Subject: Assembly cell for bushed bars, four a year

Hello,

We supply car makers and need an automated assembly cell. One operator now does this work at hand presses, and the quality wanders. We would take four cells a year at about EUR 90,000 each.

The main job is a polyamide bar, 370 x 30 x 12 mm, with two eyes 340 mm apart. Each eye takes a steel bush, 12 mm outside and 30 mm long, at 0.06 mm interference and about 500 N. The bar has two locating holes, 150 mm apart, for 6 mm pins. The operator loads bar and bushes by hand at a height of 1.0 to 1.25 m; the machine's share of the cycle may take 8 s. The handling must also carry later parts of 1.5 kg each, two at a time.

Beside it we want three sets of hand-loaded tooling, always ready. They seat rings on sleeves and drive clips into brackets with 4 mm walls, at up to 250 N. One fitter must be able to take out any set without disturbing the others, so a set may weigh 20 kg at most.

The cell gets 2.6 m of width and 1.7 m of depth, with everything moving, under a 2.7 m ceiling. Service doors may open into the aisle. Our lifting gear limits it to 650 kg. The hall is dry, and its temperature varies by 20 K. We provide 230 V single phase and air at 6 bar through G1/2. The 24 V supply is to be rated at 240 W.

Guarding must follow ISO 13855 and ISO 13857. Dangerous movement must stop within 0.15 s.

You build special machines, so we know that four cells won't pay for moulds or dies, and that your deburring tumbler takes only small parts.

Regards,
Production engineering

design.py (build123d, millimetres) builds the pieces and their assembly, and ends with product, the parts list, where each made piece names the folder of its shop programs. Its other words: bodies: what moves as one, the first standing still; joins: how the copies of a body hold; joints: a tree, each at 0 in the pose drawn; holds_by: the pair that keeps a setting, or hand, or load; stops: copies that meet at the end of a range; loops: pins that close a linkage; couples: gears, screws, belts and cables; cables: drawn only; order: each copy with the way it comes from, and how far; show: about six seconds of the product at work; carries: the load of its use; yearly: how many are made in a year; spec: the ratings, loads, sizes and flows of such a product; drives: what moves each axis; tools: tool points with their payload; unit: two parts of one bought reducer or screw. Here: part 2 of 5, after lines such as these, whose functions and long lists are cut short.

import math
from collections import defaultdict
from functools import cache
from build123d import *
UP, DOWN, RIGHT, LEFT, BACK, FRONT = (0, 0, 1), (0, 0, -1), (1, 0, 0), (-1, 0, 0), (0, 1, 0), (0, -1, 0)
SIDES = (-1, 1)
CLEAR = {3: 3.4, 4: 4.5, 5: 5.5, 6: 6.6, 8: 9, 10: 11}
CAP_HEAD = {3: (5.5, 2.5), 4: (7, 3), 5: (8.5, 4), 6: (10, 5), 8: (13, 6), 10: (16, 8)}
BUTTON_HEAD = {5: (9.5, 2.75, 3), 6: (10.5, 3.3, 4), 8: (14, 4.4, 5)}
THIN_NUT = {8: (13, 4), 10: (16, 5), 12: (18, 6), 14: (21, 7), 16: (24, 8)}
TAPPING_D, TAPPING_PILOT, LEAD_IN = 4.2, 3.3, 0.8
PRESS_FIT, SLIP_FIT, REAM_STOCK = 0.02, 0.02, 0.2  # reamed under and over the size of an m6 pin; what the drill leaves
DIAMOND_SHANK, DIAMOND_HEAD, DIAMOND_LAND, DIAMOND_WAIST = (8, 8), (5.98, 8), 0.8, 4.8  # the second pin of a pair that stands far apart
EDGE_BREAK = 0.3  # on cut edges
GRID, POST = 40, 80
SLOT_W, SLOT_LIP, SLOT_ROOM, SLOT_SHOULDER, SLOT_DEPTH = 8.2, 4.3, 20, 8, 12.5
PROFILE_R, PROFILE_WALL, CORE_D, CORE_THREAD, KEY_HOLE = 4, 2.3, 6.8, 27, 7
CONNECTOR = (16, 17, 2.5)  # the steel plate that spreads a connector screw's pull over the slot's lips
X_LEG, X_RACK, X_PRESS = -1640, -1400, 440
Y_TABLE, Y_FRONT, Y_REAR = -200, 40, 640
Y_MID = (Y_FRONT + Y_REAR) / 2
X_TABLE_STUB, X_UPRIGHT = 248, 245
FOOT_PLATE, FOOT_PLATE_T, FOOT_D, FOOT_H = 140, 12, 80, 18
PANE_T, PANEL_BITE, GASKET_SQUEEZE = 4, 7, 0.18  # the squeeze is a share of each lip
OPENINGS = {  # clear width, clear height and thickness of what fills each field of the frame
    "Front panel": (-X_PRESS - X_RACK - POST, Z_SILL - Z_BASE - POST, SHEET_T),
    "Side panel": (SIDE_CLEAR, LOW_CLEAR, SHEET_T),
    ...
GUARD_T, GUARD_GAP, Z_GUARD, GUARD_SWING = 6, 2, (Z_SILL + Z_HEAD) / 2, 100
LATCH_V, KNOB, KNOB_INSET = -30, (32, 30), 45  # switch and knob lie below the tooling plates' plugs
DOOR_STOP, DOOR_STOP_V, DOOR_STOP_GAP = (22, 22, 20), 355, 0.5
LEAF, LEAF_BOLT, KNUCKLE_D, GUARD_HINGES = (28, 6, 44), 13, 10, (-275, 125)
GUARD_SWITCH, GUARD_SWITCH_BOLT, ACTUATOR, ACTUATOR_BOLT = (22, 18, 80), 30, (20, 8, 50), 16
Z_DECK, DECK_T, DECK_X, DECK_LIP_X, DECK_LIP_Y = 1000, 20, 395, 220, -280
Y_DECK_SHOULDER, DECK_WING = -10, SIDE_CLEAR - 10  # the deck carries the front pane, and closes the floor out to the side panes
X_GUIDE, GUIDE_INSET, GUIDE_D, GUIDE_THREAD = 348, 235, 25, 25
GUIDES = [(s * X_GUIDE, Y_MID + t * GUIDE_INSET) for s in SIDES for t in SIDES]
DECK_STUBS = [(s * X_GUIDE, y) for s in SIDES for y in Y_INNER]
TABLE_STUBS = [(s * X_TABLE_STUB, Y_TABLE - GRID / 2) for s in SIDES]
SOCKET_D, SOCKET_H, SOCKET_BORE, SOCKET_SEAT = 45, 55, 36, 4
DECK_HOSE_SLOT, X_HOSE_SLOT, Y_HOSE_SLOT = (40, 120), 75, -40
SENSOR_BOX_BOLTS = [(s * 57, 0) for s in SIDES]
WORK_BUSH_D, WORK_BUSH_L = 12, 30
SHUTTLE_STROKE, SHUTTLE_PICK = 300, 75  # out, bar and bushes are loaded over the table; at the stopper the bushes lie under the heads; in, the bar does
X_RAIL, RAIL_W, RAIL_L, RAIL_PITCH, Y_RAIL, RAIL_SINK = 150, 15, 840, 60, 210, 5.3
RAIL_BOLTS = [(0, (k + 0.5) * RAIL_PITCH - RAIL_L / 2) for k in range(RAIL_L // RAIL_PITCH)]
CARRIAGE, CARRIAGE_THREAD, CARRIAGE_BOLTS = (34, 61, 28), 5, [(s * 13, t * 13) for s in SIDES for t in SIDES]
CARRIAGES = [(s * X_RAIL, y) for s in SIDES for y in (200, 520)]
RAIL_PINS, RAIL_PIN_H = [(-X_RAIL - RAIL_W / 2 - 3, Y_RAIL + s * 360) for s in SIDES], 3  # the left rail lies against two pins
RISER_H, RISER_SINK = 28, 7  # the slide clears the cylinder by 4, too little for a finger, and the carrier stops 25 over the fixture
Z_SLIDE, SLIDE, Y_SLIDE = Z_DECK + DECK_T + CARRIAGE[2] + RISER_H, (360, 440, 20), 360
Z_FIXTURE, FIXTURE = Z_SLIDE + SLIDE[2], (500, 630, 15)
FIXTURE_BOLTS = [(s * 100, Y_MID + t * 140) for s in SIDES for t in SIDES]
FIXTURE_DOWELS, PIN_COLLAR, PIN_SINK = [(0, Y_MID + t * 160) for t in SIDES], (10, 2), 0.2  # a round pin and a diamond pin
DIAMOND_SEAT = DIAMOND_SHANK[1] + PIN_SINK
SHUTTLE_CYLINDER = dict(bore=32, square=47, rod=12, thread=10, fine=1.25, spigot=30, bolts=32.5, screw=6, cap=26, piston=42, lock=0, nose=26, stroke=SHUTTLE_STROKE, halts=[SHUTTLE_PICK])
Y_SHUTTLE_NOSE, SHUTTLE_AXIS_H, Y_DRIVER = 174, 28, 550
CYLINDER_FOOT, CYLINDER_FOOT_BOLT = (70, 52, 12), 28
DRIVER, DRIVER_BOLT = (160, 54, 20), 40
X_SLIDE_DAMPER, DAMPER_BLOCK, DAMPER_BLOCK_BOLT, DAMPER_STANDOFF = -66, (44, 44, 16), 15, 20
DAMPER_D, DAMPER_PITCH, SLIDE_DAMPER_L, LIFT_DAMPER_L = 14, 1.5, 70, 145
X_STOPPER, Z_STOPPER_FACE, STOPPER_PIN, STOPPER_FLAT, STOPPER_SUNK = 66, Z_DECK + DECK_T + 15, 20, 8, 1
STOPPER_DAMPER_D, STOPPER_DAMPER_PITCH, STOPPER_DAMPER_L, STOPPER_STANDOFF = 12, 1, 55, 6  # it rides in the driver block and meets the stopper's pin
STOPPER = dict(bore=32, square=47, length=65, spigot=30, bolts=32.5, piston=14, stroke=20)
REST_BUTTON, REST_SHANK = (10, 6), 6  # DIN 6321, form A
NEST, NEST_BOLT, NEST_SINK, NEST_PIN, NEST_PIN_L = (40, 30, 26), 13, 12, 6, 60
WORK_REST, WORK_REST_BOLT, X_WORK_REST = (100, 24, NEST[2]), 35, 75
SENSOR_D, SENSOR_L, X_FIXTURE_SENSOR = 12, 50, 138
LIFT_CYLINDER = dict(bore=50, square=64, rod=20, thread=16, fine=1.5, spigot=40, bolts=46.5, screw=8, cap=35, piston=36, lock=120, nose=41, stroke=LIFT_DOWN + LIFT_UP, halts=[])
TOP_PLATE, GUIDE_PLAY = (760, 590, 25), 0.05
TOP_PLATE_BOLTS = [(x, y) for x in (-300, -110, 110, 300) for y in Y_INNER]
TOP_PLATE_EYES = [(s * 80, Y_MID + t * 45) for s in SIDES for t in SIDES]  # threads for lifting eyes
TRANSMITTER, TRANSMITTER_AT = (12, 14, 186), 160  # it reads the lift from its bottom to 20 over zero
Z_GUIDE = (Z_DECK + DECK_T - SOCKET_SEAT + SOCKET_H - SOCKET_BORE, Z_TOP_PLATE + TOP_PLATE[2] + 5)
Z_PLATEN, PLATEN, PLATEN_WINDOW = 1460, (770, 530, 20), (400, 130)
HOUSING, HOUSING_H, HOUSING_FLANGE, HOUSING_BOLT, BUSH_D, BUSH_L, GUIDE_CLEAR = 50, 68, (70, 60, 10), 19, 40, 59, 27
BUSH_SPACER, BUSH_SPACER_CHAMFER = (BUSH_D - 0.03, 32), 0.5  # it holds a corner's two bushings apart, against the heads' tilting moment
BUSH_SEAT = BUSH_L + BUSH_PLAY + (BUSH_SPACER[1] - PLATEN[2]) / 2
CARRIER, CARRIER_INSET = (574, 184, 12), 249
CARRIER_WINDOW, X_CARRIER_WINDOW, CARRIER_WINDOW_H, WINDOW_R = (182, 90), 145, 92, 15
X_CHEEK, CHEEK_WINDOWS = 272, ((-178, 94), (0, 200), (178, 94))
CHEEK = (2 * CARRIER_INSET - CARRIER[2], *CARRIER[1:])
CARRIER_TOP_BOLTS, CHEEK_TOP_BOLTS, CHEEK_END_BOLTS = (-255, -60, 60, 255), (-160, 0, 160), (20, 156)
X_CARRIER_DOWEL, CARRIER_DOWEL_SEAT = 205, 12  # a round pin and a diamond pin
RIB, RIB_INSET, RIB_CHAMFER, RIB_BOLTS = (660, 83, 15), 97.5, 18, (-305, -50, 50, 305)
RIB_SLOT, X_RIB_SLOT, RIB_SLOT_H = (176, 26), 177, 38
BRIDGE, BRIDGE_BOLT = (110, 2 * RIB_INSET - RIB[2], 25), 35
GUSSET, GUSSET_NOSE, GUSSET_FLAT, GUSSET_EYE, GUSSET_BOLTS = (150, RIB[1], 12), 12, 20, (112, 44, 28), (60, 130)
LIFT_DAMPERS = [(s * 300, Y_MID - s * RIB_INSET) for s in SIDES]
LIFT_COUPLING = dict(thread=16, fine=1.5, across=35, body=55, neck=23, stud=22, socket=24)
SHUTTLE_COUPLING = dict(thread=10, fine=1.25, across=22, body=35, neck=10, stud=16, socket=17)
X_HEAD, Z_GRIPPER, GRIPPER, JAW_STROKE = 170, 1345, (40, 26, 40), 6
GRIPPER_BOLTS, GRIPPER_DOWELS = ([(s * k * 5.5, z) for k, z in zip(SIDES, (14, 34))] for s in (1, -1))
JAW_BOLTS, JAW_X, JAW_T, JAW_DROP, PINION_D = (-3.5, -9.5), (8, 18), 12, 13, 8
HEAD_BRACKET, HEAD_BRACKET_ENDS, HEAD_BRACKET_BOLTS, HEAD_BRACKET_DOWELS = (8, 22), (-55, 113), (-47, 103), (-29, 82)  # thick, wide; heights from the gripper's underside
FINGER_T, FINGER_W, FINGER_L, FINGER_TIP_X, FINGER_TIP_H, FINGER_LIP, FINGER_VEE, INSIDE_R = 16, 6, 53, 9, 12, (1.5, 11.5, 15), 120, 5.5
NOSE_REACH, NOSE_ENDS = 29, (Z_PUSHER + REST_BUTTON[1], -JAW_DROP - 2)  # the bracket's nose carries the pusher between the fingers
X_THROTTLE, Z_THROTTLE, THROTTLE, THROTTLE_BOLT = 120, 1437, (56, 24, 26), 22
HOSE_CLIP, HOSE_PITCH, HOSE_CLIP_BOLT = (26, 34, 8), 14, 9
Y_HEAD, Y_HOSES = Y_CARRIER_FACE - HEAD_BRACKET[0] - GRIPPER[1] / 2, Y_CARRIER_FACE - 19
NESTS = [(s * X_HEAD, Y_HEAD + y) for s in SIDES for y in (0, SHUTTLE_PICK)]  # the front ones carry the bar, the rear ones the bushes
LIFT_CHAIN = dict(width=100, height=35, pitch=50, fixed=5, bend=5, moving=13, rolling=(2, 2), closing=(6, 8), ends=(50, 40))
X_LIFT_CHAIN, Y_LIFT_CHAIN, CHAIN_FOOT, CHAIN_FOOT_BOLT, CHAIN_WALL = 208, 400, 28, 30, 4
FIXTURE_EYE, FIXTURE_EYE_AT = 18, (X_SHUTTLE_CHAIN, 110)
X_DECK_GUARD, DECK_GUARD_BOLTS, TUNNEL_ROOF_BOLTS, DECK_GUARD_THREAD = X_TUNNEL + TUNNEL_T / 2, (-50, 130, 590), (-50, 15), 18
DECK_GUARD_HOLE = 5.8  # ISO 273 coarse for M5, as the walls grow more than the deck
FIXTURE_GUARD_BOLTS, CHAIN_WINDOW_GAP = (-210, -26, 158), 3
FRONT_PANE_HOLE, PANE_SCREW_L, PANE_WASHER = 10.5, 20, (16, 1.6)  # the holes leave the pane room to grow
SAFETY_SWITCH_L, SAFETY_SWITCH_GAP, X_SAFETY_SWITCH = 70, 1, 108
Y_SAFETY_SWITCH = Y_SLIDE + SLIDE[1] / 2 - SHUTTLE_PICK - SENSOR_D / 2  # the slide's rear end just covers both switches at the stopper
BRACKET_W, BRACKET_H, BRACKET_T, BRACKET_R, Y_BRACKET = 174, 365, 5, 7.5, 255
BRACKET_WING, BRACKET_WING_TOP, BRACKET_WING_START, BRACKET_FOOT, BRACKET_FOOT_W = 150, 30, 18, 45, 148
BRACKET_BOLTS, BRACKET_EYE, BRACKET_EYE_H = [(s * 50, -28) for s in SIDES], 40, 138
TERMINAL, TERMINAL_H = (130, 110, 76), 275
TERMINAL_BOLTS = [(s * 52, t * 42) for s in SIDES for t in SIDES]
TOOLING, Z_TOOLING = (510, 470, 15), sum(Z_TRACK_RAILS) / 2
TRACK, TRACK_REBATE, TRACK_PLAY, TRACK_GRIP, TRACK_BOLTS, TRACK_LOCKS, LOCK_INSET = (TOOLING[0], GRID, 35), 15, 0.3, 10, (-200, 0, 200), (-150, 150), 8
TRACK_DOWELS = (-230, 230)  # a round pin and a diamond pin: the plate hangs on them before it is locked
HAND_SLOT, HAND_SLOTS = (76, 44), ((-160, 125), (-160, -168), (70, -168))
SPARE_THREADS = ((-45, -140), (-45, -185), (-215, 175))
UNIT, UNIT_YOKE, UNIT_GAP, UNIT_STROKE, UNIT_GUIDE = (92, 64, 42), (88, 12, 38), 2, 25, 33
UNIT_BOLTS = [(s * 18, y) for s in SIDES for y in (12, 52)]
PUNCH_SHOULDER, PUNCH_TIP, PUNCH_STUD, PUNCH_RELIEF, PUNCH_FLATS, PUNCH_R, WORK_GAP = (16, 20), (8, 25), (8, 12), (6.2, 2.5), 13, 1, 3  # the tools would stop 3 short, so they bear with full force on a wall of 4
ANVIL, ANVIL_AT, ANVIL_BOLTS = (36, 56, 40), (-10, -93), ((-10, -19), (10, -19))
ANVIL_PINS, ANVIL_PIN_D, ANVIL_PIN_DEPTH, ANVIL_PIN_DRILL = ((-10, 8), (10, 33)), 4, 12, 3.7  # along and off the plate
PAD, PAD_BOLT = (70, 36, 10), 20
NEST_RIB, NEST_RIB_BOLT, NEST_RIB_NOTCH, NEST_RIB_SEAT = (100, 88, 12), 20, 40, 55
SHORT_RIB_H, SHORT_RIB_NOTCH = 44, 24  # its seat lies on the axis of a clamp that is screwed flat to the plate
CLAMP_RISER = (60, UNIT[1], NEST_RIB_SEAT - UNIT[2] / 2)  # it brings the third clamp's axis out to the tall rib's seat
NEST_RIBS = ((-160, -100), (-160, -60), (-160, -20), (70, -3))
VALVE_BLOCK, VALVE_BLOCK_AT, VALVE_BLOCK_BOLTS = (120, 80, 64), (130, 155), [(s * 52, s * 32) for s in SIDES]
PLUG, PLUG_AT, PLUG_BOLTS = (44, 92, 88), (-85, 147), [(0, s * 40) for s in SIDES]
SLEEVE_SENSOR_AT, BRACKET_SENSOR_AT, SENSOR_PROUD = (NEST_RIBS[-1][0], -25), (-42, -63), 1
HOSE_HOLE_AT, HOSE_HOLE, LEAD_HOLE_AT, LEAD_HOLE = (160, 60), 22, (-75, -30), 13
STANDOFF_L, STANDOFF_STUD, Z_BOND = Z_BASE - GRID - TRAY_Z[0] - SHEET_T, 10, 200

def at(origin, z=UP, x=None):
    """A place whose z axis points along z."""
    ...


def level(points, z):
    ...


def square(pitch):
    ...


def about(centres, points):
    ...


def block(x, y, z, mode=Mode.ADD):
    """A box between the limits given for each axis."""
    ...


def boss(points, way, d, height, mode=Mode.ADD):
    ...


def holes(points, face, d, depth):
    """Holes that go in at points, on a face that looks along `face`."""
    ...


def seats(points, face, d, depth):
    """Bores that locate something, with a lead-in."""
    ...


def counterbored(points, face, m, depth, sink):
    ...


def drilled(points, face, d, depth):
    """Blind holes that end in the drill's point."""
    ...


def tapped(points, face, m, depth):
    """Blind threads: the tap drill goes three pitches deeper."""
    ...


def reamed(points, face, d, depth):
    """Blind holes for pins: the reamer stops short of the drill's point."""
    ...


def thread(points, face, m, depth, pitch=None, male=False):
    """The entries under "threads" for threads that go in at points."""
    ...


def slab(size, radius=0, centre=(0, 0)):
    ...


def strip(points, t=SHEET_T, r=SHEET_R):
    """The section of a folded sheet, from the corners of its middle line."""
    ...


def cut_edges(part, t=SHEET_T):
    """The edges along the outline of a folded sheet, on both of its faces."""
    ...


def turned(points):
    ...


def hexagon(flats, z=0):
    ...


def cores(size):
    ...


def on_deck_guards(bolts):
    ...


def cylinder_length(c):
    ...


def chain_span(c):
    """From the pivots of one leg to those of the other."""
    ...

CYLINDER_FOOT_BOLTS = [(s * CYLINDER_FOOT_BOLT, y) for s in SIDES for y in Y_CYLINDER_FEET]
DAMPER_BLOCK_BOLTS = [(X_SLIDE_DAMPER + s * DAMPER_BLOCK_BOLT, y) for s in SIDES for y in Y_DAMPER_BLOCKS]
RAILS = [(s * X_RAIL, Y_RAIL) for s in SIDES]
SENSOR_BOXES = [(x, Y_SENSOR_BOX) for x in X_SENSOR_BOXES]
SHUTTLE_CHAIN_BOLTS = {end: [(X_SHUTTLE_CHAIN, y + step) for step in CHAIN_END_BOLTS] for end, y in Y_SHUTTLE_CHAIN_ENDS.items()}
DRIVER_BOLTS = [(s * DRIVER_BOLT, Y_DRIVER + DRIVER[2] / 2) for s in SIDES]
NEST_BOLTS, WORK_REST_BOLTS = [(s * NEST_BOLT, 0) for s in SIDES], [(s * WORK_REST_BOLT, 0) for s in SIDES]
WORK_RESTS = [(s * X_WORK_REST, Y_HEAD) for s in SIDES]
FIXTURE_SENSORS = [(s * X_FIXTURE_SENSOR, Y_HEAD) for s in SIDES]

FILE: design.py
Y_FIXTURE_EDGE = Y_MID - FIXTURE[1] / 2
STOPPER_AT = (X_STOPPER, Y_DRIVER + DRIVER[2] + STOPPER_STANDOFF + STOPPER_FLAT - SHUTTLE_PICK)
STOPPER_BOLTS = about([STOPPER_AT], square(STOPPER["bolts"]))
SAFETY_SWITCHES = [(s * X_SAFETY_SWITCH, Y_SAFETY_SWITCH) for s in SIDES]


def make_deck():
    ear, (front, rear) = X_TABLE_STUB + GRID / 2, (Y_MID + s * DECK_WING / 2 for s in SIDES)
    side = [(DECK_LIP_X, DECK_LIP_Y), (DECK_LIP_X, Y_TABLE - GRID), (ear, Y_TABLE - GRID), (ear, Y_DECK_SHOULDER), (DECK_X, Y_DECK_SHOULDER),
            (DECK_X, front), (X_PRESS, front), (X_PRESS, rear), (DECK_X, rear), (DECK_X, Y_REAR)]
    with BuildPart() as p:
        with BuildSketch():
            Polygon(*side, *[(-x, y) for x, y in side[::-1]], align=None)
            fillet(vertices(), 10)
            with Locations(*[(s * X_HOSE_SLOT, Y_HOSE_SLOT) for s in SIDES]):
                RectangleRounded(*DECK_HOSE_SLOT, 15, mode=Mode.SUBTRACT)
        extrude(amount=DECK_T)
        counterbored(level(DECK_STUBS + TABLE_STUBS, DECK_T), UP, 8, DECK_T, 9)
        seats(level(GUIDES, DECK_T), UP, SOCKET_D, SOCKET_SEAT)
        holes(level(GUIDES, DECK_T), UP, CLEAR[10], DECK_T)
        tapped(level(about(RAILS, RAIL_BOLTS), DECK_T), UP, 4, 12)
        holes(level(CYLINDER_FOOT_BOLTS + DAMPER_BLOCK_BOLTS, DECK_T), UP, CLEAR[6], DECK_T)
        holes(level(about(SENSOR_BOXES, SENSOR_BOX_BOLTS) + SHUTTLE_CHAIN_BOLTS["fixed"], DECK_T), UP, 5, DECK_T)
        holes(level(RAIL_PINS, DECK_T), UP, 6 - PRESS_FIT, DECK_T)
        holes([(*STOPPER_AT, DECK_T)], UP, STOPPER["spigot"], DECK_T)
        counterbored(level(STOPPER_BOLTS, DECK_T), UP, 6, DECK_T, 7)
        holes(level(SAFETY_SWITCHES, DECK_T), UP, SENSOR_D, DECK_T)
        holes(level(on_deck_guards(DECK_GUARD_BOLTS), DECK_T), UP, DECK_GUARD_HOLE, DECK_T)
    return p.part


def make_column_socket():
    """Stands in a milled seat of the deck and holds the foot of a guide column."""
    outer, bore, hole, floor = SOCKET_D / 2 - 0.05, GUIDE_D / 2, CLEAR[10] / 2, SOCKET_H - SOCKET_BORE
    with BuildPart() as p:
        revolve(turned([(hole, 0), (outer - 0.5, 0), (outer, 0.5), (outer, SOCKET_H - 2), (outer - 2, SOCKET_H), (bore + 1, SOCKET_H), (bore, SOCKET_H - 1), (bore, floor), (hole, floor)]), Axis.Z)
    return p.part


def make_guide_column():
    """One screw from below holds it; by an eye bolt in its top it is drawn out through the roof, to change the bushings."""
    length = Z_GUIDE[1] - Z_GUIDE[0]
    with BuildPart() as p:
        boss([(0, 0, 0)], UP, GUIDE_D, length)
        chamfer(p.edges().filter_by(GeomType.CIRCLE), 1)
        tapped([(0, 0, 0)], DOWN, 10, GUIDE_THREAD)
        tapped([(0, 0, length)], UP, 10, GUIDE_THREAD)
    return p.part


def make_riser():
    with BuildPart() as p:
        extrude(slab((CARRIAGE[0] + 2, CARRIAGE[1]), 3), RISER_H)
        holes(level(CARRIAGE_BOLTS, RISER_H), UP, CLEAR[4], RISER_H)
    return p.part


def make_slide_plate():
    with BuildPart() as p:
        extrude(slab(SLIDE, 10, (0, Y_SLIDE)), SLIDE[2])
        extrude(slab((140, 240), 20, (0, Y_MID)), SLIDE[2], mode=Mode.SUBTRACT)
        counterbored(level(about(CARRIAGES, CARRIAGE_BOLTS), SLIDE[2]), UP, 4, SLIDE[2], RISER_SINK)
        counterbored(level(DRIVER_BOLTS, SLIDE[2]), UP, 6, SLIDE[2], 7)
        holes(level(FIXTURE_BOLTS, SLIDE[2]), UP, 8, SLIDE[2])
        holes(level(FIXTURE_DOWELS, SLIDE[2]), UP, 8 - PRESS_FIT, SLIDE[2])
        holes(level(FIXTURE_DOWELS[1:], SLIDE[2]), UP, PIN_COLLAR[0] + 1, PIN_COLLAR[1] + PIN_SINK)
    return p.part


def make_fixture_plate():
    t = FIXTURE[2]
    with BuildPart() as p:
        extrude(slab(FIXTURE, 10, (0, Y_MID)), t)
        counterbored(level(FIXTURE_BOLTS, t), UP, 8, t, 9)
        holes(level(FIXTURE_DOWELS, t), UP, 8 + SLIP_FIT, t)
        holes(level(NESTS + WORK_RESTS, t), UP, NEST_PIN - PRESS_FIT, t)
        holes(level(NESTS + WORK_RESTS, t), UP, PIN_COLLAR[0] + 1, PIN_COLLAR[1] + PIN_SINK)
        holes(level(about(NESTS, NEST_BOLTS) + about(WORK_RESTS, WORK_REST_BOLTS) + SHUTTLE_CHAIN_BOLTS["moving"], t), UP, 5, t)
        holes(level(FIXTURE_SENSORS, t), UP, SENSOR_D, t)
        holes([(*FIXTURE_EYE_AT, t)], UP, FIXTURE_EYE, t)
        tapped([(x, Y_FIXTURE_EDGE, t / 2) for x in FIXTURE_GUARD_BOLTS], FRONT, 5, 12)
    return p.part


def make_nest():
    """A pin of the fixture plate passes through it, and centres the bush that a head picks up or sets down."""
    with BuildPart() as p:
        extrude(slab(NEST, 4), NEST[2])
        counterbored(level(NEST_BOLTS, NEST[2]), UP, 5, NEST[2], NEST_SINK)
        holes([(0, 0, NEST[2])], UP, NEST_PIN + 0.2, NEST[2])
    return p.part


def make_work_rest():
    with BuildPart() as p:
        extrude(slab(WORK_REST, 6), WORK_REST[2])
        counterbored(level(WORK_REST_BOLTS, WORK_REST[2]), UP, 5, WORK_REST[2], NEST_SINK)
        holes([(0, 0, WORK_REST[2])], UP, NEST_PIN + 0.2, WORK_REST[2])
    return p.part


def standing(size, radius=3):
    """The outline of a plate that stands on its edge at y = 0."""
    return slab(size, radius, (0, size[1] / 2))


def make_cylinder_foot():
    """Mates with the end cap of an ISO 15552 cylinder of 32 mm bore."""
    t, axis = CYLINDER_FOOT[2], [(0, SHUTTLE_AXIS_H)]
    with BuildPart() as p:
        extrude(standing(CYLINDER_FOOT), t)
        seats(level(axis, t), UP, SHUTTLE_CYLINDER["spigot"], t)
        holes(level(about(axis, square(SHUTTLE_CYLINDER["bolts"])), t), UP, CLEAR[6], t)
        tapped([(s * CYLINDER_FOOT_BOLT, 0, t / 2) for s in SIDES], FRONT, 6, 14)
    return p.part


def make_damper_block():
    t = DAMPER_BLOCK[2]
    with BuildPart() as p:
        extrude(standing(DAMPER_BLOCK), t)
        holes([(0, SHUTTLE_AXIS_H, t)], UP, DAMPER_D, t)
        tapped([(s * DAMPER_BLOCK_BOLT, 0, t / 2) for s in SIDES], FRONT, 6, 14)
    return p.part


def make_driver_block():
    """Hangs under the slide plate: the cylinder pulls it, and the dampers and the stopper stop it."""
    t = DRIVER[2]
    with BuildPart() as p:
        extrude(standing(DRIVER), t)
        holes([(0, CARRIAGE[2] + RISER_H - SHUTTLE_AXIS_H, t)], UP, SHUTTLE_COUPLING["thread"], t)
        holes([(X_STOPPER, Z_SLIDE - Z_STOPPER_FACE, t)], UP, STOPPER_DAMPER_D, t)
        tapped([(s * DRIVER_BOLT, 0, t / 2) for s in SIDES], FRONT, 6, 15)
    return p.part


# ---------------------------------------------------------------- lift and heads

LIFT_CHAINS = [(s * X_LIFT_CHAIN, Y_LIFT_CHAIN) for s in SIDES]
CHAIN_FOOT_Y = (LIFT_CHAIN["height"] + CHAIN_FOOT) / 2
CHAIN_FOOT_BOLTS = {end: [(s * CHAIN_FOOT_BOLT, y) for s in SIDES] for end, y in (("fixed", -CHAIN_FOOT_Y), ("moving", chain_span(LIFT_CHAIN) + CHAIN_FOOT_Y))}
BOX_BOLTS = [(x, Y_MID + s * CARRIER_INSET) for s in SIDES for x in CARRIER_TOP_BOLTS] + [(s * X_CHEEK, Y_MID + y) for s in SIDES for y in CHEEK_TOP_BOLTS]
RIB_FEET = [(x, Y_MID + s * RIB_INSET) for s in SIDES for x in RIB_BOLTS]
Y_GUSSET = Y_MID - RIB_INSET - RIB[2] / 2 - GUSSET[0]
GUSSET_FEET = [(0, Y_GUSSET + y) for y in GUSSET_BOLTS]
LIFT_BOLTS = about([(0, Y_MID)], square(LIFT_CYLINDER["bolts"]))
Z_CARRIER = Z_PLATEN - CARRIER[1]
CARRIER_CORNERS = [(s * X_CHEEK, y) for s in SIDES for y in CHEEK_END_BOLTS]
BRIDGE_BOLTS = [(s * BRIDGE_BOLT, RIB[1] - BRIDGE[2] / 2) for s in SIDES]
CARRIER_DOWELS = [(s * X_CARRIER_DOWEL, Y_MID - CARRIER_INSET) for s in SIDES]
HOSE_CLIPS = [(s * X_THROTTLE, Y_HOSES + HOSE_CLIP_BOLT * 2) for s in SIDES]


def make_top_plate():
    t = TOP_PLATE[2]
    with BuildPart() as p:
        extrude(slab(TOP_PLATE, 10, (0, Y_MID)), t)
        for x, y in LIFT_CHAINS:
            extrude(slab((LIFT_CHAIN["width"] + 20, LIFT_CHAIN["height"] + 20), 12, (x, y + chain_span(LIFT_CHAIN))), t, mode=Mode.SUBTRACT)
        seats(level(GUIDES, 0), DOWN, GUIDE_D + GUIDE_PLAY, t)
        holes([(0, Y_MID, 0)], DOWN, LIFT_CYLINDER["spigot"], t)  # ISO 15552, 50 mm bore
        holes(level(LIFT_BOLTS + TOP_PLATE_BOLTS, 0), DOWN, CLEAR[8], t)
        holes(level(about([(0, Y_BRACKET)], BRACKET_BOLTS) + TOP_PLATE_EYES, 0), DOWN, 8, t)
        holes(level(about(LIFT_CHAINS, CHAIN_FOOT_BOLTS["fixed"]), 0), DOWN, 6, t)
        holes(level(LIFT_DAMPERS, 0), DOWN, DAMPER_D, t)
    return p.part


def make_platen():
    t = PLATEN[2]
    with BuildPart() as p:
        extrude(slab(PLATEN, 10, (0, Y_MID)), t)
        extrude(slab(PLATEN_WINDOW, 20, (0, Y_MID)), t, mode=Mode.SUBTRACT)
        seats(level(GUIDES, t), UP, BUSH_D, t)
        holes(level(CARRIER_DOWELS, t), UP, 6 + SLIP_FIT, t)
        holes(level(HOSE_CLIPS, t), UP, 4, t)
        holes(level(about(GUIDES, square(2 * HOUSING_BOLT)), t), UP, 6, t)
        counterbored(level(BOX_BOLTS, t), UP, 6, t, 7)
        holes(level(RIB_FEET, t), UP, CLEAR[8], t)
        holes(level(GUSSET_FEET, t), UP, CLEAR[6], t)
        holes(level(about(LIFT_CHAINS, CHAIN_FOOT_BOLTS["moving"]), t), UP, 6, t)
    return p.part


def bush_housing(flanged):
    """Holds a linear ball bushing LM25UU at its outer end, and is centred by the spacer in the platen's bore."""
    with BuildPart() as p:
        extrude(slab((HOUSING, HOUSING), 5), HOUSING_H)
        if flanged:
            extrude(Plane.XY.offset(HOUSING_H) * slab(HOUSING_FLANGE, 5), -HOUSING_FLANGE[2])
        seats([(0, 0, HOUSING_H)], UP, BUSH_D, BUSH_SEAT)
        holes([(0, 0, HOUSING_H)], UP, GUIDE_CLEAR, HOUSING_H)
        holes([(s * HOUSING_BOLT, s * HOUSING_BOLT, HOUSING_H) for s in SIDES], UP, CLEAR[6], HOUSING_H)
    return p.part


def make_bush_housing():
    return bush_housing(flanged=False)


def make_flanged_housing():
    return bush_housing(flanged=True)


def make_bush_spacer():
    """Passes through the platen's bore into both housings, and lines them up."""
    with BuildPart() as p:
        boss([(0, 0, 0)], UP, *BUSH_SPACER)
        chamfer(p.edges().filter_by(GeomType.CIRCLE), BUSH_SPACER_CHAMFER)
        holes([(0, 0, 0)], DOWN, GUIDE_CLEAR, BUSH_SPACER[1])
    return p.part


def make_carrier_plate():
    t = CARRIER[2]
    with BuildPart() as p:
        extrude(standing(CARRIER), t)
        for s in SIDES:
            extrude(slab(CARRIER_WINDOW, WINDOW_R, (s * X_CARRIER_WINDOW, CARRIER_WINDOW_H)), t, mode=Mode.SUBTRACT)
        counterbored(level(CARRIER_CORNERS, t), UP, 6, t, 7)
        holes([(s * X_HEAD, Z_GRIPPER - Z_CARRIER + y, t) for s in SIDES for y in HEAD_BRACKET_BOLTS], UP, 5, t)
        holes([(s * X_HEAD, Z_GRIPPER - Z_CARRIER + y, t) for s in SIDES for y in HEAD_BRACKET_DOWELS], UP, 4 - PRESS_FIT, t)
        holes([(s * X_THROTTLE + k * THROTTLE_BOLT, Z_THROTTLE - Z_CARRIER, t) for s in SIDES for k in SIDES], UP, 4, t)
        tapped([(x, CARRIER[1], t / 2) for x in CARRIER_TOP_BOLTS], BACK, 6, 15)
        reamed([(-X_CARRIER_DOWEL, CARRIER[1], t / 2)], BACK, 6 - PRESS_FIT, CARRIER_DOWEL_SEAT)
        reamed([(X_CARRIER_DOWEL, CARRIER[1], t / 2)], BACK, DIAMOND_SHANK[0] - PRESS_FIT, DIAMOND_SEAT)
    return p.part


def make_carrier_cheek():
    t = CHEEK[2]
    with BuildPart() as p:
        extrude(standing(CHEEK, 1), t)
        for x, width in CHEEK_WINDOWS:
            extrude(slab((width, CARRIER_WINDOW[1] + 20), WINDOW_R, (x, CARRIER_WINDOW_H - 4)), t, mode=Mode.SUBTRACT)
        tapped([(x, CHEEK[1], t / 2) for x in CHEEK_TOP_BOLTS], BACK, 6, 15)
        for s in SIDES:
            tapped([(s * CHEEK[0] / 2, y, t / 2) for y in CHEEK_END_BOLTS], (s, 0, 0), 6, 13)
    return p.part


def make_rib():
    t = RIB[2]
    with BuildPart() as p:
        with BuildSketch():
            Rectangle(*RIB[:2], align=(Align.CENTER, Align.MIN))
            chamfer(vertices().group_by(Axis.Y)[-1], RIB_CHAMFER)
            with Locations(*[(s * X_RIB_SLOT, RIB_SLOT_H) for s in SIDES]):
                SlotOverall(*RIB_SLOT, mode=Mode.SUBTRACT)
        extrude(amount=t)
        holes(level(BRIDGE_BOLTS, t), UP, CLEAR[8], t)
        tapped([(x, 0, t / 2) for x in RIB_BOLTS], FRONT, 8, 18)
    return p.part


def make_bridge():
    t = BRIDGE[2]
    with BuildPart() as p:
        extrude(slab(BRIDGE, 2), t)
        holes([(0, 0, t)], UP, LIFT_COUPLING["thread"], t)
        for s in SIDES:
            tapped([(k * BRIDGE_BOLT, s * BRIDGE[1] / 2, t / 2) for k in SIDES], (0, s, 0), 8, 18)
    return p.part

def make_gusset():
    length, height, t = GUSSET
    with BuildPart() as p:
        with BuildSketch():
            Polygon((0, 0), (length, 0), (length, height), (length - GUSSET_FLAT, height), (0, GUSSET_NOSE), align=None)
            fillet(vertices(), 3)
        extrude(amount=t)
        holes([(*GUSSET_EYE[:2], t)], UP, GUSSET_EYE[2], t)
        tapped([(x, 0, t / 2) for x in GUSSET_BOLTS], FRONT, 6, 14)
    return p.part


def make_head_bracket():
    """Spans the carrier's window on two dowels. Its nose takes the pressing force past the gripper; x runs forward from the carrier's face."""
    (t, width), (foot, top), (low, high) = HEAD_BRACKET, HEAD_BRACKET_ENDS, NOSE_ENDS
    with BuildPart() as p:
        with BuildSketch():
            Polygon((0, foot), (t, foot), (t, low), (NOSE_REACH, low), (NOSE_REACH, high), (t, high), (t, top), (0, top), align=None)
            fillet([v for v in vertices() if v.X == t and v.Y in NOSE_ENDS], INSIDE_R)
            fillet(vertices().group_by(Axis.X)[-1], 2)
        extrude(amount=width)
        holes([(0, y, width / 2 - x) for x, y in GRIPPER_BOLTS], LEFT, CLEAR[4], t)
        holes([(0, y, width / 2 - x) for x, y in GRIPPER_DOWELS], LEFT, 4 - PRESS_FIT, t)
        holes([(0, y, width / 2) for y in HEAD_BRACKET_BOLTS], LEFT, CLEAR[5], t)
        reamed([(0, HEAD_BRACKET_DOWELS[0], width / 2)], LEFT, 4 + SLIP_FIT, t + 1)
        holes([(0, HEAD_BRACKET_DOWELS[1], width / 2)], LEFT, 4 + SLIP_FIT, t)
        reamed([(t + GRIPPER[1] / 2, low, width / 2)], FRONT, REST_SHANK - PRESS_FIT, REST_SHANK + 1)
    return p.part


FINGER_VEE_X = WORK_BUSH_D / 2 / math.sin(math.radians(FINGER_VEE / 2)) + JAW_STROKE - 1


def make_finger():
    """A pair of vees centres the bush under the pusher, with 1 of stroke to spare a side. Two lips locate the finger on its jaw."""
    seat, back, tip, (lip, straight, end) = JAW_X[1], JAW_X[1] + FINGER_W, FINGER_TIP_H - FINGER_L, FINGER_LIP
    flank = (FINGER_VEE_X - FINGER_TIP_X) * math.tan(math.radians(FINGER_VEE / 2))
    with BuildPart() as p:
        with BuildSketch():
            Polygon((FINGER_TIP_X, -FINGER_L), (seat, -FINGER_L), (back, tip), (back, -0.5), (seat - lip, -0.5), (seat - lip, -straight), (seat, -end),
                    (seat, tip), (FINGER_TIP_X, tip), align=None)
            fillet([v for v in vertices() if (v.X, v.Y) in ((seat, tip), (seat, -end))], INSIDE_R)
        extrude(amount=FINGER_T)
        block((seat - lip, seat), (0, tip / 2), ((FINGER_T - JAW_T) / 2, (FINGER_T + JAW_T) / 2), Mode.SUBTRACT)
        with BuildSketch(Plane.XZ.offset(FINGER_L)):
            Polygon((FINGER_TIP_X, FINGER_T / 2 - flank), (FINGER_VEE_X, FINGER_T / 2), (FINGER_TIP_X, FINGER_T / 2 + flank), align=None)
        extrude(amount=-FINGER_TIP_H, mode=Mode.SUBTRACT)
        holes([(back, y, FINGER_T / 2) for y in JAW_BOLTS], RIGHT, CLEAR[3], FINGER_W)
    return p.part


def make_valve_bracket():
    t, half = BRACKET_T, BRACKET_W / 2
    wings = [(t / 2 - half, BRACKET_WING), (t / 2 - half, t / 2), (half - t / 2, t / 2), (half - t / 2, BRACKET_WING)]
    foot = [(-BRACKET_FOOT, t / 2), (t / 2, t / 2), (t / 2, BRACKET_WING_START + t)]
    with BuildPart() as tab:
        extrude(Plane.YZ.offset(-BRACKET_FOOT_W / 2) * strip(foot, t, BRACKET_R), BRACKET_FOOT_W, dir=RIGHT)
        chamfer(cut_edges(tab.part, t), EDGE_BREAK)
    with BuildPart() as p:
        extrude(Plane.XY.offset(BRACKET_WING_START) * strip(wings, t, BRACKET_R), BRACKET_H - BRACKET_WING_START, dir=UP)
        with BuildSketch(Plane.YZ):
            Polygon((BRACKET_WING, BRACKET_WING_START), (BRACKET_WING, BRACKET_H), (BRACKET_WING_TOP, BRACKET_H), align=None)
        extrude(amount=half, both=True, mode=Mode.SUBTRACT)
        chamfer(cut_edges(p.part, t), EDGE_BREAK)
        add(tab.part)
        holes(level(BRACKET_BOLTS, t), UP, CLEAR[8], t)
        holes([(x, 0, TERMINAL_H + z) for x, z in TERMINAL_BOLTS], FRONT, CLEAR[5], t)
        holes([(0, 0, BRACKET_EYE_H)], FRONT, BRACKET_EYE, t)
    return p.part


# ---------------------------------------------------------------- tooling plates

PUNCH_REACH = UNIT_GAP + UNIT_YOKE[1] + PUNCH_SHOULDER[1] + PUNCH_TIP[1] + UNIT_STROKE + WORK_GAP
CLAMP_REACH = UNIT_GAP + UNIT_YOKE[1] + PAD[2] + UNIT_STROKE + WORK_GAP
CROSS_PUNCH_H = 6  # above the anvil's middle
UNITS = {  # where each guided cylinder's nose lies on the plate; it works toward its own -y
    "press": at((ANVIL_AT[0], ANVIL_AT[1] + ANVIL[1] / 2 + PUNCH_REACH, TOOLING[2])),
    "punch": at((ANVIL_AT[0] + ANVIL[0] / 2 + PUNCH_REACH, ANVIL_AT[1] + CROSS_PUNCH_H, TOOLING[2]), UP, FRONT),
    "clamp": at((NEST_RIBS[-1][0], NEST_RIBS[-1][1] + NEST_RIB[2] / 2 + CLAMP_REACH, 0), DOWN, LEFT),
}
NEST_RIB_BOLTS = [(s * NEST_RIB_BOLT, 0) for s in SIDES]
LOCK_V, LOCK_H = TOOLING[1] / 2 - LOCK_INSET, TRACK[2] - TRACK_REBATE + LOCK_INSET


def make_tooling_plate():
    t = TOOLING[2]
    with BuildPart() as p:
        with BuildSketch():
            RectangleRounded(*TOOLING[:2], 8)
            with Locations(*HAND_SLOTS):
                SlotOverall(*HAND_SLOT, rotation=90, mode=Mode.SUBTRACT)
        extrude(amount=t)
        units = [tuple((unit * Pos(x, y)).position)[:2] for unit in UNITS.values() for x, y in UNIT_BOLTS]
        locks = [(x, s * LOCK_V) for x in TRACK_LOCKS for s in SIDES]
        holes(level([*units, *locks, *about([ANVIL_AT], ANVIL_BOLTS), *SPARE_THREADS], t), UP, 6, t)
        holes([(x, LOCK_V, t) for x in TRACK_DOWELS], UP, 6 + SLIP_FIT, t)
        holes(level(about([VALVE_BLOCK_AT], VALVE_BLOCK_BOLTS) + about([PLUG_AT], PLUG_BOLTS), t), UP, 5, t)
        holes(level(about(NEST_RIBS, NEST_RIB_BOLTS), t), UP, CLEAR[5], t)
        holes(level([SLEEVE_SENSOR_AT, BRACKET_SENSOR_AT], t), UP, SENSOR_D, t)
        holes([(*HOSE_HOLE_AT, t)], UP, HOSE_HOLE, t)
        holes([(*LEAD_HOLE_AT, t)], UP, LEAD_HOLE, t)
    return p.part


def make_track():
    """The tooling plate hangs on a dowel and a diamond pin in the upper track's lip, is screwed to both lips, and comes off sideways."""
    length, width, height = TRACK
    floor = height - TRACK_REBATE - TRACK_PLAY
    with BuildPart() as p:
        extrude(slab(TRACK), height)
        block((-length / 2, length / 2), (-TOOLING[2] / 2, width / 2), (floor, height), Mode.SUBTRACT)
        counterbored([(x, 0, floor) for x in TRACK_BOLTS], UP, 6, floor, floor - TRACK_GRIP)
        holes([(x, -width / 2, LOCK_H) for x in TRACK_LOCKS], FRONT, CLEAR[6], (width - TOOLING[2]) / 2)
        holes([(TRACK_DOWELS[0], -width / 2, LOCK_H)], FRONT, 6 - PRESS_FIT, (width - TOOLING[2]) / 2)
        reamed([(TRACK_DOWELS[1], -TOOLING[2] / 2, LOCK_H)], BACK, DIAMOND_SHANK[0] - PRESS_FIT, DIAMOND_SEAT)
    return p.part


def make_anvil():
    """Takes the force of both punches back into the plate; its bores clear the shanks of the clips, and its two pins line the bracket up with them."""
    pins = [(x, ANVIL[1] / 2, z) for x, z in ANVIL_PINS]
    with BuildPart() as p:
        extrude(slab(ANVIL, 2), ANVIL[2])
        holes(level(ANVIL_BOLTS, ANVIL[2]), UP, CLEAR[6], ANVIL[2])
        holes([(0, ANVIL[1] / 2, UNIT[2] / 2)], BACK, 8.5, ANVIL[1])
        holes([(ANVIL[0] / 2, CROSS_PUNCH_H, UNIT[2] / 2)], RIGHT, 8.5, ANVIL[0])
        holes(pins, BACK, ANVIL_PIN_D - PRESS_FIT, ANVIL_PIN_DEPTH)
        drilled(pins, BACK, ANVIL_PIN_DRILL, ANVIL_PIN_DEPTH + 2)
    return p.part


def make_punch():
    (big, shoulder), (tip, reach), (stud, depth), (neck, groove) = PUNCH_SHOULDER, PUNCH_TIP, PUNCH_STUD, PUNCH_RELIEF
    with BuildPart() as p:
        revolve(turned([(0, -depth), (stud / 2 - 0.8, -depth), (stud / 2, 0.8 - depth), (stud / 2, 0), (big / 2, 0), (big / 2, shoulder - 1), (big / 2 - 1, shoulder),
                        (tip / 2, shoulder), (tip / 2, shoulder + reach - 1), (tip / 2 - 1, shoulder + reach), (0, shoulder + reach)]), Axis.Z)
        fillet([e for e in p.edges().filter_by(GeomType.CIRCLE) if abs(e.radius - tip / 2) + abs(e.arc_center.Z - shoulder) < 0.01], PUNCH_R)
        with Locations((0, 0, -groove / 2)):
            Torus((neck + groove) / 2, groove / 2, mode=Mode.SUBTRACT)  # the thread's relief
        for s in SIDES:
            block((s * PUNCH_FLATS / 2, s * big), (-big, big), (shoulder / 2, shoulder), Mode.SUBTRACT)
    return p.part


def make_clamp_pad():
    with BuildPart() as p:
        extrude(slab(PAD, 4), PAD[2])
        counterbored([(s * PAD_BOLT, 0, PAD[2]) for s in SIDES], UP, 5, PAD[2], 6)
    return p.part


def make_clamp_riser():
    with BuildPart() as p:
        extrude(standing(CLAMP_RISER), CLAMP_RISER[2])
        holes(level(UNIT_BOLTS, 0), DOWN, CLEAR[6], CLAMP_RISER[2])
    return p.part


def nest_rib(height, notch, seat):
    width, _, t = NEST_RIB
    with BuildPart() as p:
        with BuildSketch():
            Rectangle(width, height, align=(Align.CENTER, Align.MIN))
            fillet(vertices().group_by(Axis.Y)[-1], 15)
            with Locations((0, height)):
                SlotCenterToCenter(2 * (height - seat), notch, rotation=90, mode=Mode.SUBTRACT)
        extrude(amount=t)
        tapped(level(NEST_RIB_BOLTS, t / 2), FRONT, 5, 18)
    return p.part


def make_nest_rib():
    return nest_rib(NEST_RIB[1], NEST_RIB_NOTCH, NEST_RIB_SEAT)


def make_short_nest_rib():
    return nest_rib(SHORT_RIB_H, SHORT_RIB_NOTCH, UNIT[2] / 2)


# ---------------------------------------------------------------- bought parts

PORT_L = 14  # a push-in fitting with its flow control
GLAND_THREAD, FOOT_STEM, NUT_RIDGE, NUT_T, CAP_T = 20, 90, 2, 5.5, 4
DIN_W, DIN_H, DIN_CLIP = 35, 7.5, 4.5
GUARD_SWITCH_Y = GRID / 2 - GUARD_T - ACTUATOR[1]
LUG_END, STUD_L, EARTH_PAD = (0, 22, 3.5), 12, (18, 3)


def make_cap_screw(m, length):
    d, key = CAP_HEAD[m]
    with BuildPart() as p:
        revolve(turned([(0, -length), (m * 0.4, -length), (m / 2, m * 0.1 - length), (m / 2, 0), (d / 2, 0), (d / 2, m * 0.9), (d / 2 - m * 0.1, m), (0, m)]), Axis.Z)
        extrude(hexagon(key, m), -m * 0.55, mode=Mode.SUBTRACT)
    return p.part


def make_button_screw(m, length):
    d, h, key = BUTTON_HEAD[m]
    with BuildPart() as p:
        revolve(turned([(0, -length), (m / 2 - 0.6, -length), (m / 2, 0.6 - length), (m / 2, 0), (d / 2, 0), (d / 2, h * 0.15), (d * 0.42, h * 0.55), (key * 0.62, h), (0, h)]), Axis.Z)
        extrude(hexagon(key, h), -h * 0.6, mode=Mode.SUBTRACT)
    return p.part


def make_pane_screw():
    """A button head with a captive washer; its origin lies under the head."""
    with BuildPart() as p:
        add(make_button_screw(8, PANE_SCREW_L))
        boss([(0, 0, 0)], DOWN, *PANE_WASHER)
    return p.part


def make_tapping_screw():
    with BuildPart() as p:
        revolve(turned([(0, -9.5), (0.4, -9.5), (TAPPING_D / 2, -6.1), (TAPPING_D / 2, 0), (4, 0), (4, 2), (2.6, 3.4), (0, 3.4)]), Axis.Z)
        block((-2, 2), (-0.4, 0.4), (1.6, 4), Mode.SUBTRACT)
        block((-0.4, 0.4), (-2, 2), (1.6, 4), Mode.SUBTRACT)
    return p.part


def make_thin_nut(m):
    flats, h = THIN_NUT[m]
    with BuildPart() as p:
        extrude(hexagon(flats), h)
        holes([(0, 0, h)], UP, m, h)
    return p.part


def make_dowel(d, length):
    with BuildPart() as p:
        boss([(0, 0, 0)], UP, d, length)
        chamfer(p.edges().filter_by(GeomType.CIRCLE), d / 10)
    return p.part


def make_nest_pin():
    """Its cone finds the bush. Its collar is shut in between the fixture plate and the nest."""
    r = NEST_PIN / 2
    with BuildPart() as p:
        revolve(turned([(0, 0), (r - 0.6, 0), (r, 0.6), (r, NEST_PIN_L - 6), (1, NEST_PIN_L), (0, NEST_PIN_L)]), Axis.Z)
        boss([(0, 0, FIXTURE[2] - PIN_SINK)], DOWN, *PIN_COLLAR)
    return p.part


def make_rest_button():
    """DIN 6321, form A; its origin lies under the head."""
    (d, h), r = REST_BUTTON, REST_SHANK / 2
    with BuildPart() as p:
        revolve(turned([(0, -REST_SHANK), (r - 0.6, -REST_SHANK), (r, 0.6 - REST_SHANK), (r, 0), (d / 2, 0), (d / 2, h - 0.3), (d / 2 - 0.3, h), (0, h)]), Axis.Z)
    return p.part


def make_diamond_pin():
    """Its upper half bears across x only, so the two dowels' distance may stray. Its collar is shut in between the two plates."""
    with BuildPart() as p:
        add(make_dowel(8, 24))
        boss([(0, 0, 12)], DOWN, *PIN_COLLAR)
        with BuildSketch(Plane.XY.offset(12)):
            Rectangle(10, 10)
            Polygon((4.5, -0.8), (4.5, 0.8), (0, 3.2), (-4.5, 0.8), (-4.5, -0.8), (0, -3.2), align=None, mode=Mode.SUBTRACT)
        extrude(amount=12, mode=Mode.SUBTRACT)
    return p.part


def make_small_diamond_pin():
    """Its head bears on two lands, across y only, so the distance to its round partner may stray by 0.13 along x.
    Its shank is wider than the head, and is shut in between its blind seat and the plate that it locates."""
    (d, shank), (head, height), land, waist = DIAMOND_SHANK, DIAMOND_HEAD, DIAMOND_LAND / 2, DIAMOND_WAIST / 2
    top = shank + height
    with BuildPart() as p:
        revolve(turned([(0, 0), (d / 2 - 0.4, 0), (d / 2, 0.4), (d / 2, shank), (head / 2, shank), (head / 2, top - LEAD_IN), (head / 2 - LEAD_IN, top), (0, top)]), Axis.Z)
        with BuildSketch(Plane.XY.offset(shank)):
            Circle(d)
            Polygon((waist, 0), (land, head / 2), (-land, head / 2), (-waist, 0), (-land, -head / 2), (land, -head / 2), align=None, mode=Mode.SUBTRACT)
        extrude(amount=height, mode=Mode.SUBTRACT)
    return p.part


def make_standoff():
    with BuildPart() as p:
        extrude(hexagon(12), STANDOFF_L)
        boss([(0, 0, STANDOFF_L)], UP, 6, STANDOFF_STUD)
        holes([(0, 0, 0)], DOWN, 6, 14)
    return p.part


def make_slot_nut(m):
    """For slot 8; its origin lies in the profile's face."""
    with BuildPart() as p:
        block((-11, 11), (-8, 8), (-SLOT_LIP - NUT_T, -SLOT_LIP))
        block((-11, 11), (-3.9, 3.9), (-SLOT_LIP, NUT_RIDGE - SLOT_LIP))
        holes([(0, 0, 0)], UP, m, SLOT_DEPTH)
    return p.part


def make_connector_plate():
    """For slot 8; its origin lies under the screw's head, and its ridge in the slot's mouth keeps it from turning."""
    length, width, t = CONNECTOR
    with BuildPart() as p:
        block((-length / 2, length / 2), (-width / 2, width / 2), (-t, 0))
        block((-length / 2, length / 2), (-3.9, 3.9), (-t - NUT_RIDGE, -t))
        holes([(0, 0, 0)], UP, 8.4, t + NUT_RIDGE)
    return p.part


def make_levelling_foot():
    with BuildPart() as p:
        revolve(turned([(0, 0), (FOOT_D / 2, 0), (FOOT_D / 2, 8), (14, FOOT_H), (8, FOOT_H), (8, FOOT_STEM - 1), (7, FOOT_STEM), (0, FOOT_STEM)]), Axis.Z)
    return p.part


def make_post_cap():
    with BuildPart() as p:
        extrude(slab((POST, POST), PROFILE_R), CAP_T)
        chamfer(p.edges().group_by(Axis.Z)[-1], 1.5)
        boss(level(cores(POST), 0), DOWN, CORE_D + 0.04, 10)  # its pegs have crush ribs
    return p.part


def make_gasket(piece):
    """An edging strip for slot 8, laid round a panel."""
    w, h, t = OPENINGS[piece]
    with BuildPart() as p:
        extrude(slab((w + 18, h + 18)), SLOT_W / 2, both=True)
        extrude(slab((w, h)), 5.5, both=True)
        extrude(slab((w - 2.4, h - 2.4)), 5.5, both=True, mode=Mode.SUBTRACT)
        extrude(slab((w + 2 * PANEL_BITE, h + 2 * PANEL_BITE)), (t - GASKET_SQUEEZE * (SLOT_W - t)) / 2, both=True, mode=Mode.SUBTRACT)
    return p.part


def make_hinge_leaf(moving):
    """The axis is z. The fixed leaf has the outer knuckles and the pin; the moving one is tapped."""
    (w, t, h), s, middle = LEAF, SIDES[moving], LEAF[2] / 6
    with BuildPart() as p:
        block((s * (KNUCKLE_D / 2 + 0.5), s * w), (0, t), (-h / 2, h / 2))
        for low, high in [(0.25 - middle, middle - 0.25)] if moving else [(-h / 2, -middle), (middle, h / 2)]:
            boss([(0, 0, low)], UP, KNUCKLE_D, high - low)
            block((0, s * w), (0, t), (low, high))
        boss([(0, 0, -h / 2)], UP, KNUCKLE_D / 2 + 0.1 * moving, h, Mode.SUBTRACT if moving else Mode.ADD)
        holes([(s * GRID / 2, 0, k * LEAF_BOLT) for k in SIDES], FRONT, 5 if moving else CLEAR[5], t)
    return p.part


def make_guard_switch():
    """It stands on the side of a profile, at x = 0, and its magnet holds the door shut."""
    w, t, h = GUARD_SWITCH
    with BuildPart() as p:
        block((-w, 0), (0, t), (-h / 2, h / 2))
        holes([(0, GUARD_SWITCH_Y, s * GUARD_SWITCH_BOLT) for s in SIDES], RIGHT, CLEAR[5], w)
    return p.part


def make_guard_actuator():
    w, t, h = ACTUATOR
    with BuildPart() as p:
        block((-w / 2, w / 2), (0, t), (-h / 2, h / 2))
        holes([(0, 0, s * ACTUATOR_BOLT) for s in SIDES], FRONT, 5, t)
    return p.part


def make_door_stop():
    """It stands on the side of a profile, at x = 0, with its tongue in slot 8."""
    w, t, h = DOOR_STOP
    front = DOOR_STOP_GAP - GUARD_SWITCH_Y - ACTUATOR[1]
    with BuildPart() as p:
        block((-w, 0), (front, front + t), (-h / 2, h / 2))
        block((0, NUT_RIDGE), (-3.9, 3.9), (-h / 2, h / 2))
        holes([(-w, 0, 0)], LEFT, CLEAR[5], w + NUT_RIDGE)
    return p.part


def make_door_knob():
    r, h = KNOB[0] / 2, KNOB[1]
    with BuildPart() as p:
        revolve(turned([(0, 0), (8, 0), (7, h - 14), (r, h - 9), (r, h - 3), (r - 4, h), (0, h)]), Axis.Z)
        holes([(0, 0, 0)], DOWN, 5, 12)
    return p.part


def make_hose_clip():
    """Its origin lies under its screw."""
    with BuildPart() as p:
        extrude(slab(HOSE_CLIP, 4, (0, -HOSE_CLIP_BOLT)), HOSE_CLIP[2])
        holes([(0, 0, 0)], DOWN, CLEAR[4], HOSE_CLIP[2])
        holes([(s * HOSE_PITCH / 2, -2 * HOSE_CLIP_BOLT, 0) for s in SIDES], DOWN, 6.2, HOSE_CLIP[2])
    return p.part


def make_grommet():
    r, t = BRACKET_EYE / 2, BRACKET_T
    with BuildPart() as p:
        revolve(turned([(r - 2.5, -2), (r + 2, -2), (r + 2, 0), (r, 0), (r, t), (r + 1, t), (r, t + 2), (r - 2.5, t + 2)]), Axis.Z)
    return p.part


def make_lock_washer():
    with BuildPart() as p:
        boss([(0, 0, 0)], UP, 15, 1)
        holes([(0, 0, 0)], DOWN, 8.4, 1)
    return p.part


def make_earth_lug():
    with BuildPart() as p:
        boss([(0, 0, 0)], UP, 15, 1)
        block((-3, 3), (0, LUG_END[1]), (0, 1))
        boss([LUG_END], FRONT, 6.4, 11)
        holes([(0, 0, 0)], DOWN, 8.4, 1)
    return p.part


def rail_section(play=0.0):
    half = RAIL_W / 2 + play
    side = [(half, 0), (half, 6 + play), (half - 2, 7.5 + play), (half - 2, 9.5 - play), (half, 11 - play), (half, RAIL_W + play)]
    with BuildSketch(Plane.XZ) as section:
        Polygon(*side, *[(-x, z) for x, z in side[::-1]], align=None)
    return section.sketch


def make_guide_rail():
    with BuildPart() as p:
        extrude(rail_section(), RAIL_L / 2, both=True)
        holes(level(RAIL_BOLTS, RAIL_W), UP, CLEAR[4], RAIL_W)
        holes(level(RAIL_BOLTS, RAIL_W), UP, 7.5, RAIL_SINK)
    return p.part


def make_carriage():
    w, length, h = CARRIAGE
    with BuildPart() as p:
        block((-w / 2, w / 2), (-20, 20), (4.3, h))
        block((0.5 - w / 2, w / 2 - 0.5), (-length / 2, length / 2), (4.3, h - 1))  # the end caps with their wipers
        extrude(rail_section(0.03), length, both=True, mode=Mode.SUBTRACT)
        holes(level(CARRIAGE_BOLTS, h), UP, 4, CARRIAGE_THREAD)
    return p.part


def make_ball_bushing():
    with BuildPart() as p:
        boss([(0, 0, 0)], UP, BUSH_D - 0.02, BUSH_L)
        chamfer(p.edges().filter_by(GeomType.CIRCLE), 0.8)
        holes([(0, 0, 0)], DOWN, GUIDE_D + 0.04, BUSH_L)
    return p.part


def cylinder_ports(c):
    """Where the hoses end: rod side, cap side and, if there is one, the rod lock."""
    spots = [c["lock"] + c["cap"] / 2, cylinder_length(c) - c["cap"] / 2] + [c["lock"] / 2] * bool(c["lock"])
    return [(0, -c["square"] / 2 - PORT_L, z) for z in spots]


def cylinder_threads(c):
    return thread(level(square(c["bolts"]), 0), DOWN, c["screw"], 18) + thread(level(square(c["bolts"]), cylinder_length(c)), UP, c["screw"], 18)


def make_cylinder(c):
    """ISO 15552: its origin is the middle of the face that the rod leaves."""
    side, length, start = c["square"], cylinder_length(c), c["lock"] + c["cap"]
    with BuildPart() as p:
        extrude(slab((side - 2, side - 2), 9), length)
        extrude(slab((side, side), 5), start)
        extrude(Plane.XY.offset(length) * slab((side, side), 5), -c["cap"])
        boss([(0, 0, 0)], DOWN, c["spigot"] - 0.06, 10)
        with Locations(*[Rot(0, 0, turn) for turn in (0, 90, 180)]):
            block((side / 2 - 6, side), (-3, 3), (start, length - c["cap"]), Mode.SUBTRACT)  # grooves for the switches
        boss(cylinder_ports(c), BACK, 13, PORT_L)
        boss([(0, 0, start)], UP, c["bore"], c["piston"] + c["stroke"], Mode.SUBTRACT)
        holes([(0, 0, -10)], DOWN, c["rod"] + 0.06, start + 10)
        holes(level(square(c["bolts"]), 0), DOWN, c["screw"], 18)
        holes(level(square(c["bolts"]), length), UP, c["screw"], 18)
    return p.part


def make_piston_rod(c):
    """Its origin is the shoulder behind the thread."""
    reach, tip, m = c["nose"] + c["lock"] + c["cap"] + c["stroke"], 2 * c["thread"] + 2 * (c["thread"] == 10), c["thread"] / 2
    with BuildPart() as p:
        revolve(turned([(0, -tip), (m - 1, -tip), (m, 1 - tip), (m, 0), (c["rod"] / 2, 0), (c["rod"] / 2, reach), (c["bore"] / 2 - 0.03, reach),
                        (c["bore"] / 2 - 0.03, reach + c["piston"]), (0, reach + c["piston"])]), Axis.Z)
    return p.part


def make_cylinder_switch():
    with BuildPart() as p:
        block((-3, 3), (0, 5), (-12, 12))
    return p.part


def make_position_transmitter():
    """Its foot lies in the cylinder's groove, and its body on the barrel."""
    w, t, length = TRANSMITTER
    with BuildPart() as p:
        block((-3, 3), (0, 5), (0, length))
        block((-t / 2, t / 2), (5, 5 + w), (0, length))
    return p.part


STOPPER_PORTS = [(-STOPPER["square"] / 2 - PORT_L, 0, z) for z in (-12, 12 - STOPPER["length"])]
STOPPER_HEAD = 18


def make_stopper_cylinder():
    """ISO 21287, 32 mm bore: its origin is the middle of the face that the pin leaves."""
    c = STOPPER
    with BuildPart() as p:
        extrude(slab((c["square"], c["square"]), 5), -c["length"])
        boss([(0, 0, 0)], UP, c["spigot"] - 0.06, DECK_T - 2)
        boss(STOPPER_PORTS, RIGHT, 11, PORT_L)
        holes([(0, 0, -STOPPER_HEAD)], UP, c["bore"], c["stroke"] + c["piston"])
        holes([(0, 0, DECK_T)], UP, STOPPER_PIN + 0.06, DECK_T + STOPPER_HEAD)
        holes(level(square(c["bolts"]), 0), UP, 6, 16)
    return p.part


def make_stopper_pin():
    c, top = STOPPER, DECK_T - STOPPER_SUNK
    piston = -STOPPER_HEAD - c["stroke"]
    with BuildPart() as p:
        boss([(0, 0, piston)], UP, STOPPER_PIN, top - piston)
        boss([(0, 0, piston)], DOWN, c["bore"] - 0.06, c["piston"])
        block((-STOPPER_PIN, STOPPER_PIN), (-STOPPER_PIN, -STOPPER_FLAT), (top - 14, top), Mode.SUBTRACT)
    return p.part


def make_coupling(c):
    """Takes up offset and angle, so that the rod carries no side load."""
    top = c["neck"] + c["body"]
    with BuildPart() as p:
        boss([(0, 0, -c["stud"])], UP, c["thread"], c["stud"] + c["neck"])
        boss([(0, 0, c["neck"])], UP, c["across"], c["body"] * 0.6)
        extrude(hexagon(c["across"] * 0.8, c["neck"]), c["body"])
        holes([(0, 0, top)], UP, c["thread"], c["socket"] + 2)
    return p.part


def make_damper(length, d=DAMPER_D):
    with BuildPart() as p:
        revolve(turned([(0, 0), (d / 2 - 2, 0), (d / 2 - 2, 8), (d / 2, 8), (d / 2, length - 1), (d / 2 - 1, length), (0, length)]), Axis.Z)
    return p.part


def make_proximity_switch(length=SENSOR_L):
    with BuildPart() as p:
        boss([(0, 0, 0)], UP, SENSOR_D, length)
        chamfer(p.edges().filter_by(GeomType.CIRCLE), 0.8)
    return p.part


GRIPPER_PORTS = (14, 29)


def make_gripper():
    w, t, h = GRIPPER
    with BuildPart() as p:
        extrude(slab(GRIPPER, 2), h)
        block((-JAW_X[1], JAW_X[1]), (-9, 9), (3, 9), Mode.SUBTRACT)
        block((-JAW_X[1], JAW_X[1]), (-6, 6), (0, 3), Mode.SUBTRACT)
        for s in SIDES:
            boss([(s * w / 2, 0, z) for z in GRIPPER_PORTS], (s, 0, 0), 11, PORT_L)  # air on one side, the two switches on the other
        holes([(x, t / 2, z) for x, z in GRIPPER_BOLTS], BACK, 4, 10)
        holes([(x, t / 2, z) for x, z in GRIPPER_DOWELS], BACK, 4 + SLIP_FIT, 6)
        holes([(0, 0, 9)], DOWN, 4.06, 6)
    return p.part


def make_jaw():
    with BuildPart() as p:
        block(JAW_X, (-5.96, 5.96), (-JAW_DROP, 1.6))
        block(JAW_X, (PINION_D / 2 + 0.1, 5.96), (1.6, 3.04))
        block((-JAW_X[0], JAW_X[1]), (PINION_D / 2 + 0.1, 8.96), (3.04, 8.96))  # its rack
        holes([(JAW_X[1], 0, z) for z in JAW_BOLTS], RIGHT, 3, 8)
    return p.part


def make_pinion():
    """It keeps the two jaws' racks in step."""
    with BuildPart() as p:
        boss([(0, 0, 3.05)], UP, PINION_D, 5.9)
        boss([(0, 0, 3.05)], UP, 4, 11.8)
    return p.part


def make_throttle_block():
    with BuildPart() as p:
        extrude(slab(THROTTLE, 3), THROTTLE[2])
        boss([(s * HOSE_PITCH / 2, 0, THROTTLE[2]) for s in SIDES], UP, 9, 8)
        holes([(s * THROTTLE_BOLT, 0, 0) for s in SIDES], DOWN, CLEAR[4], THROTTLE[2])
    return p.part


UNIT_PORTS = [(0, y, UNIT[2] + PORT_L) for y in (14, 50)]
UNIT_SINK, YOKE_FACE = 8, (0, -UNIT_GAP - UNIT_YOKE[1], UNIT[2] / 2)
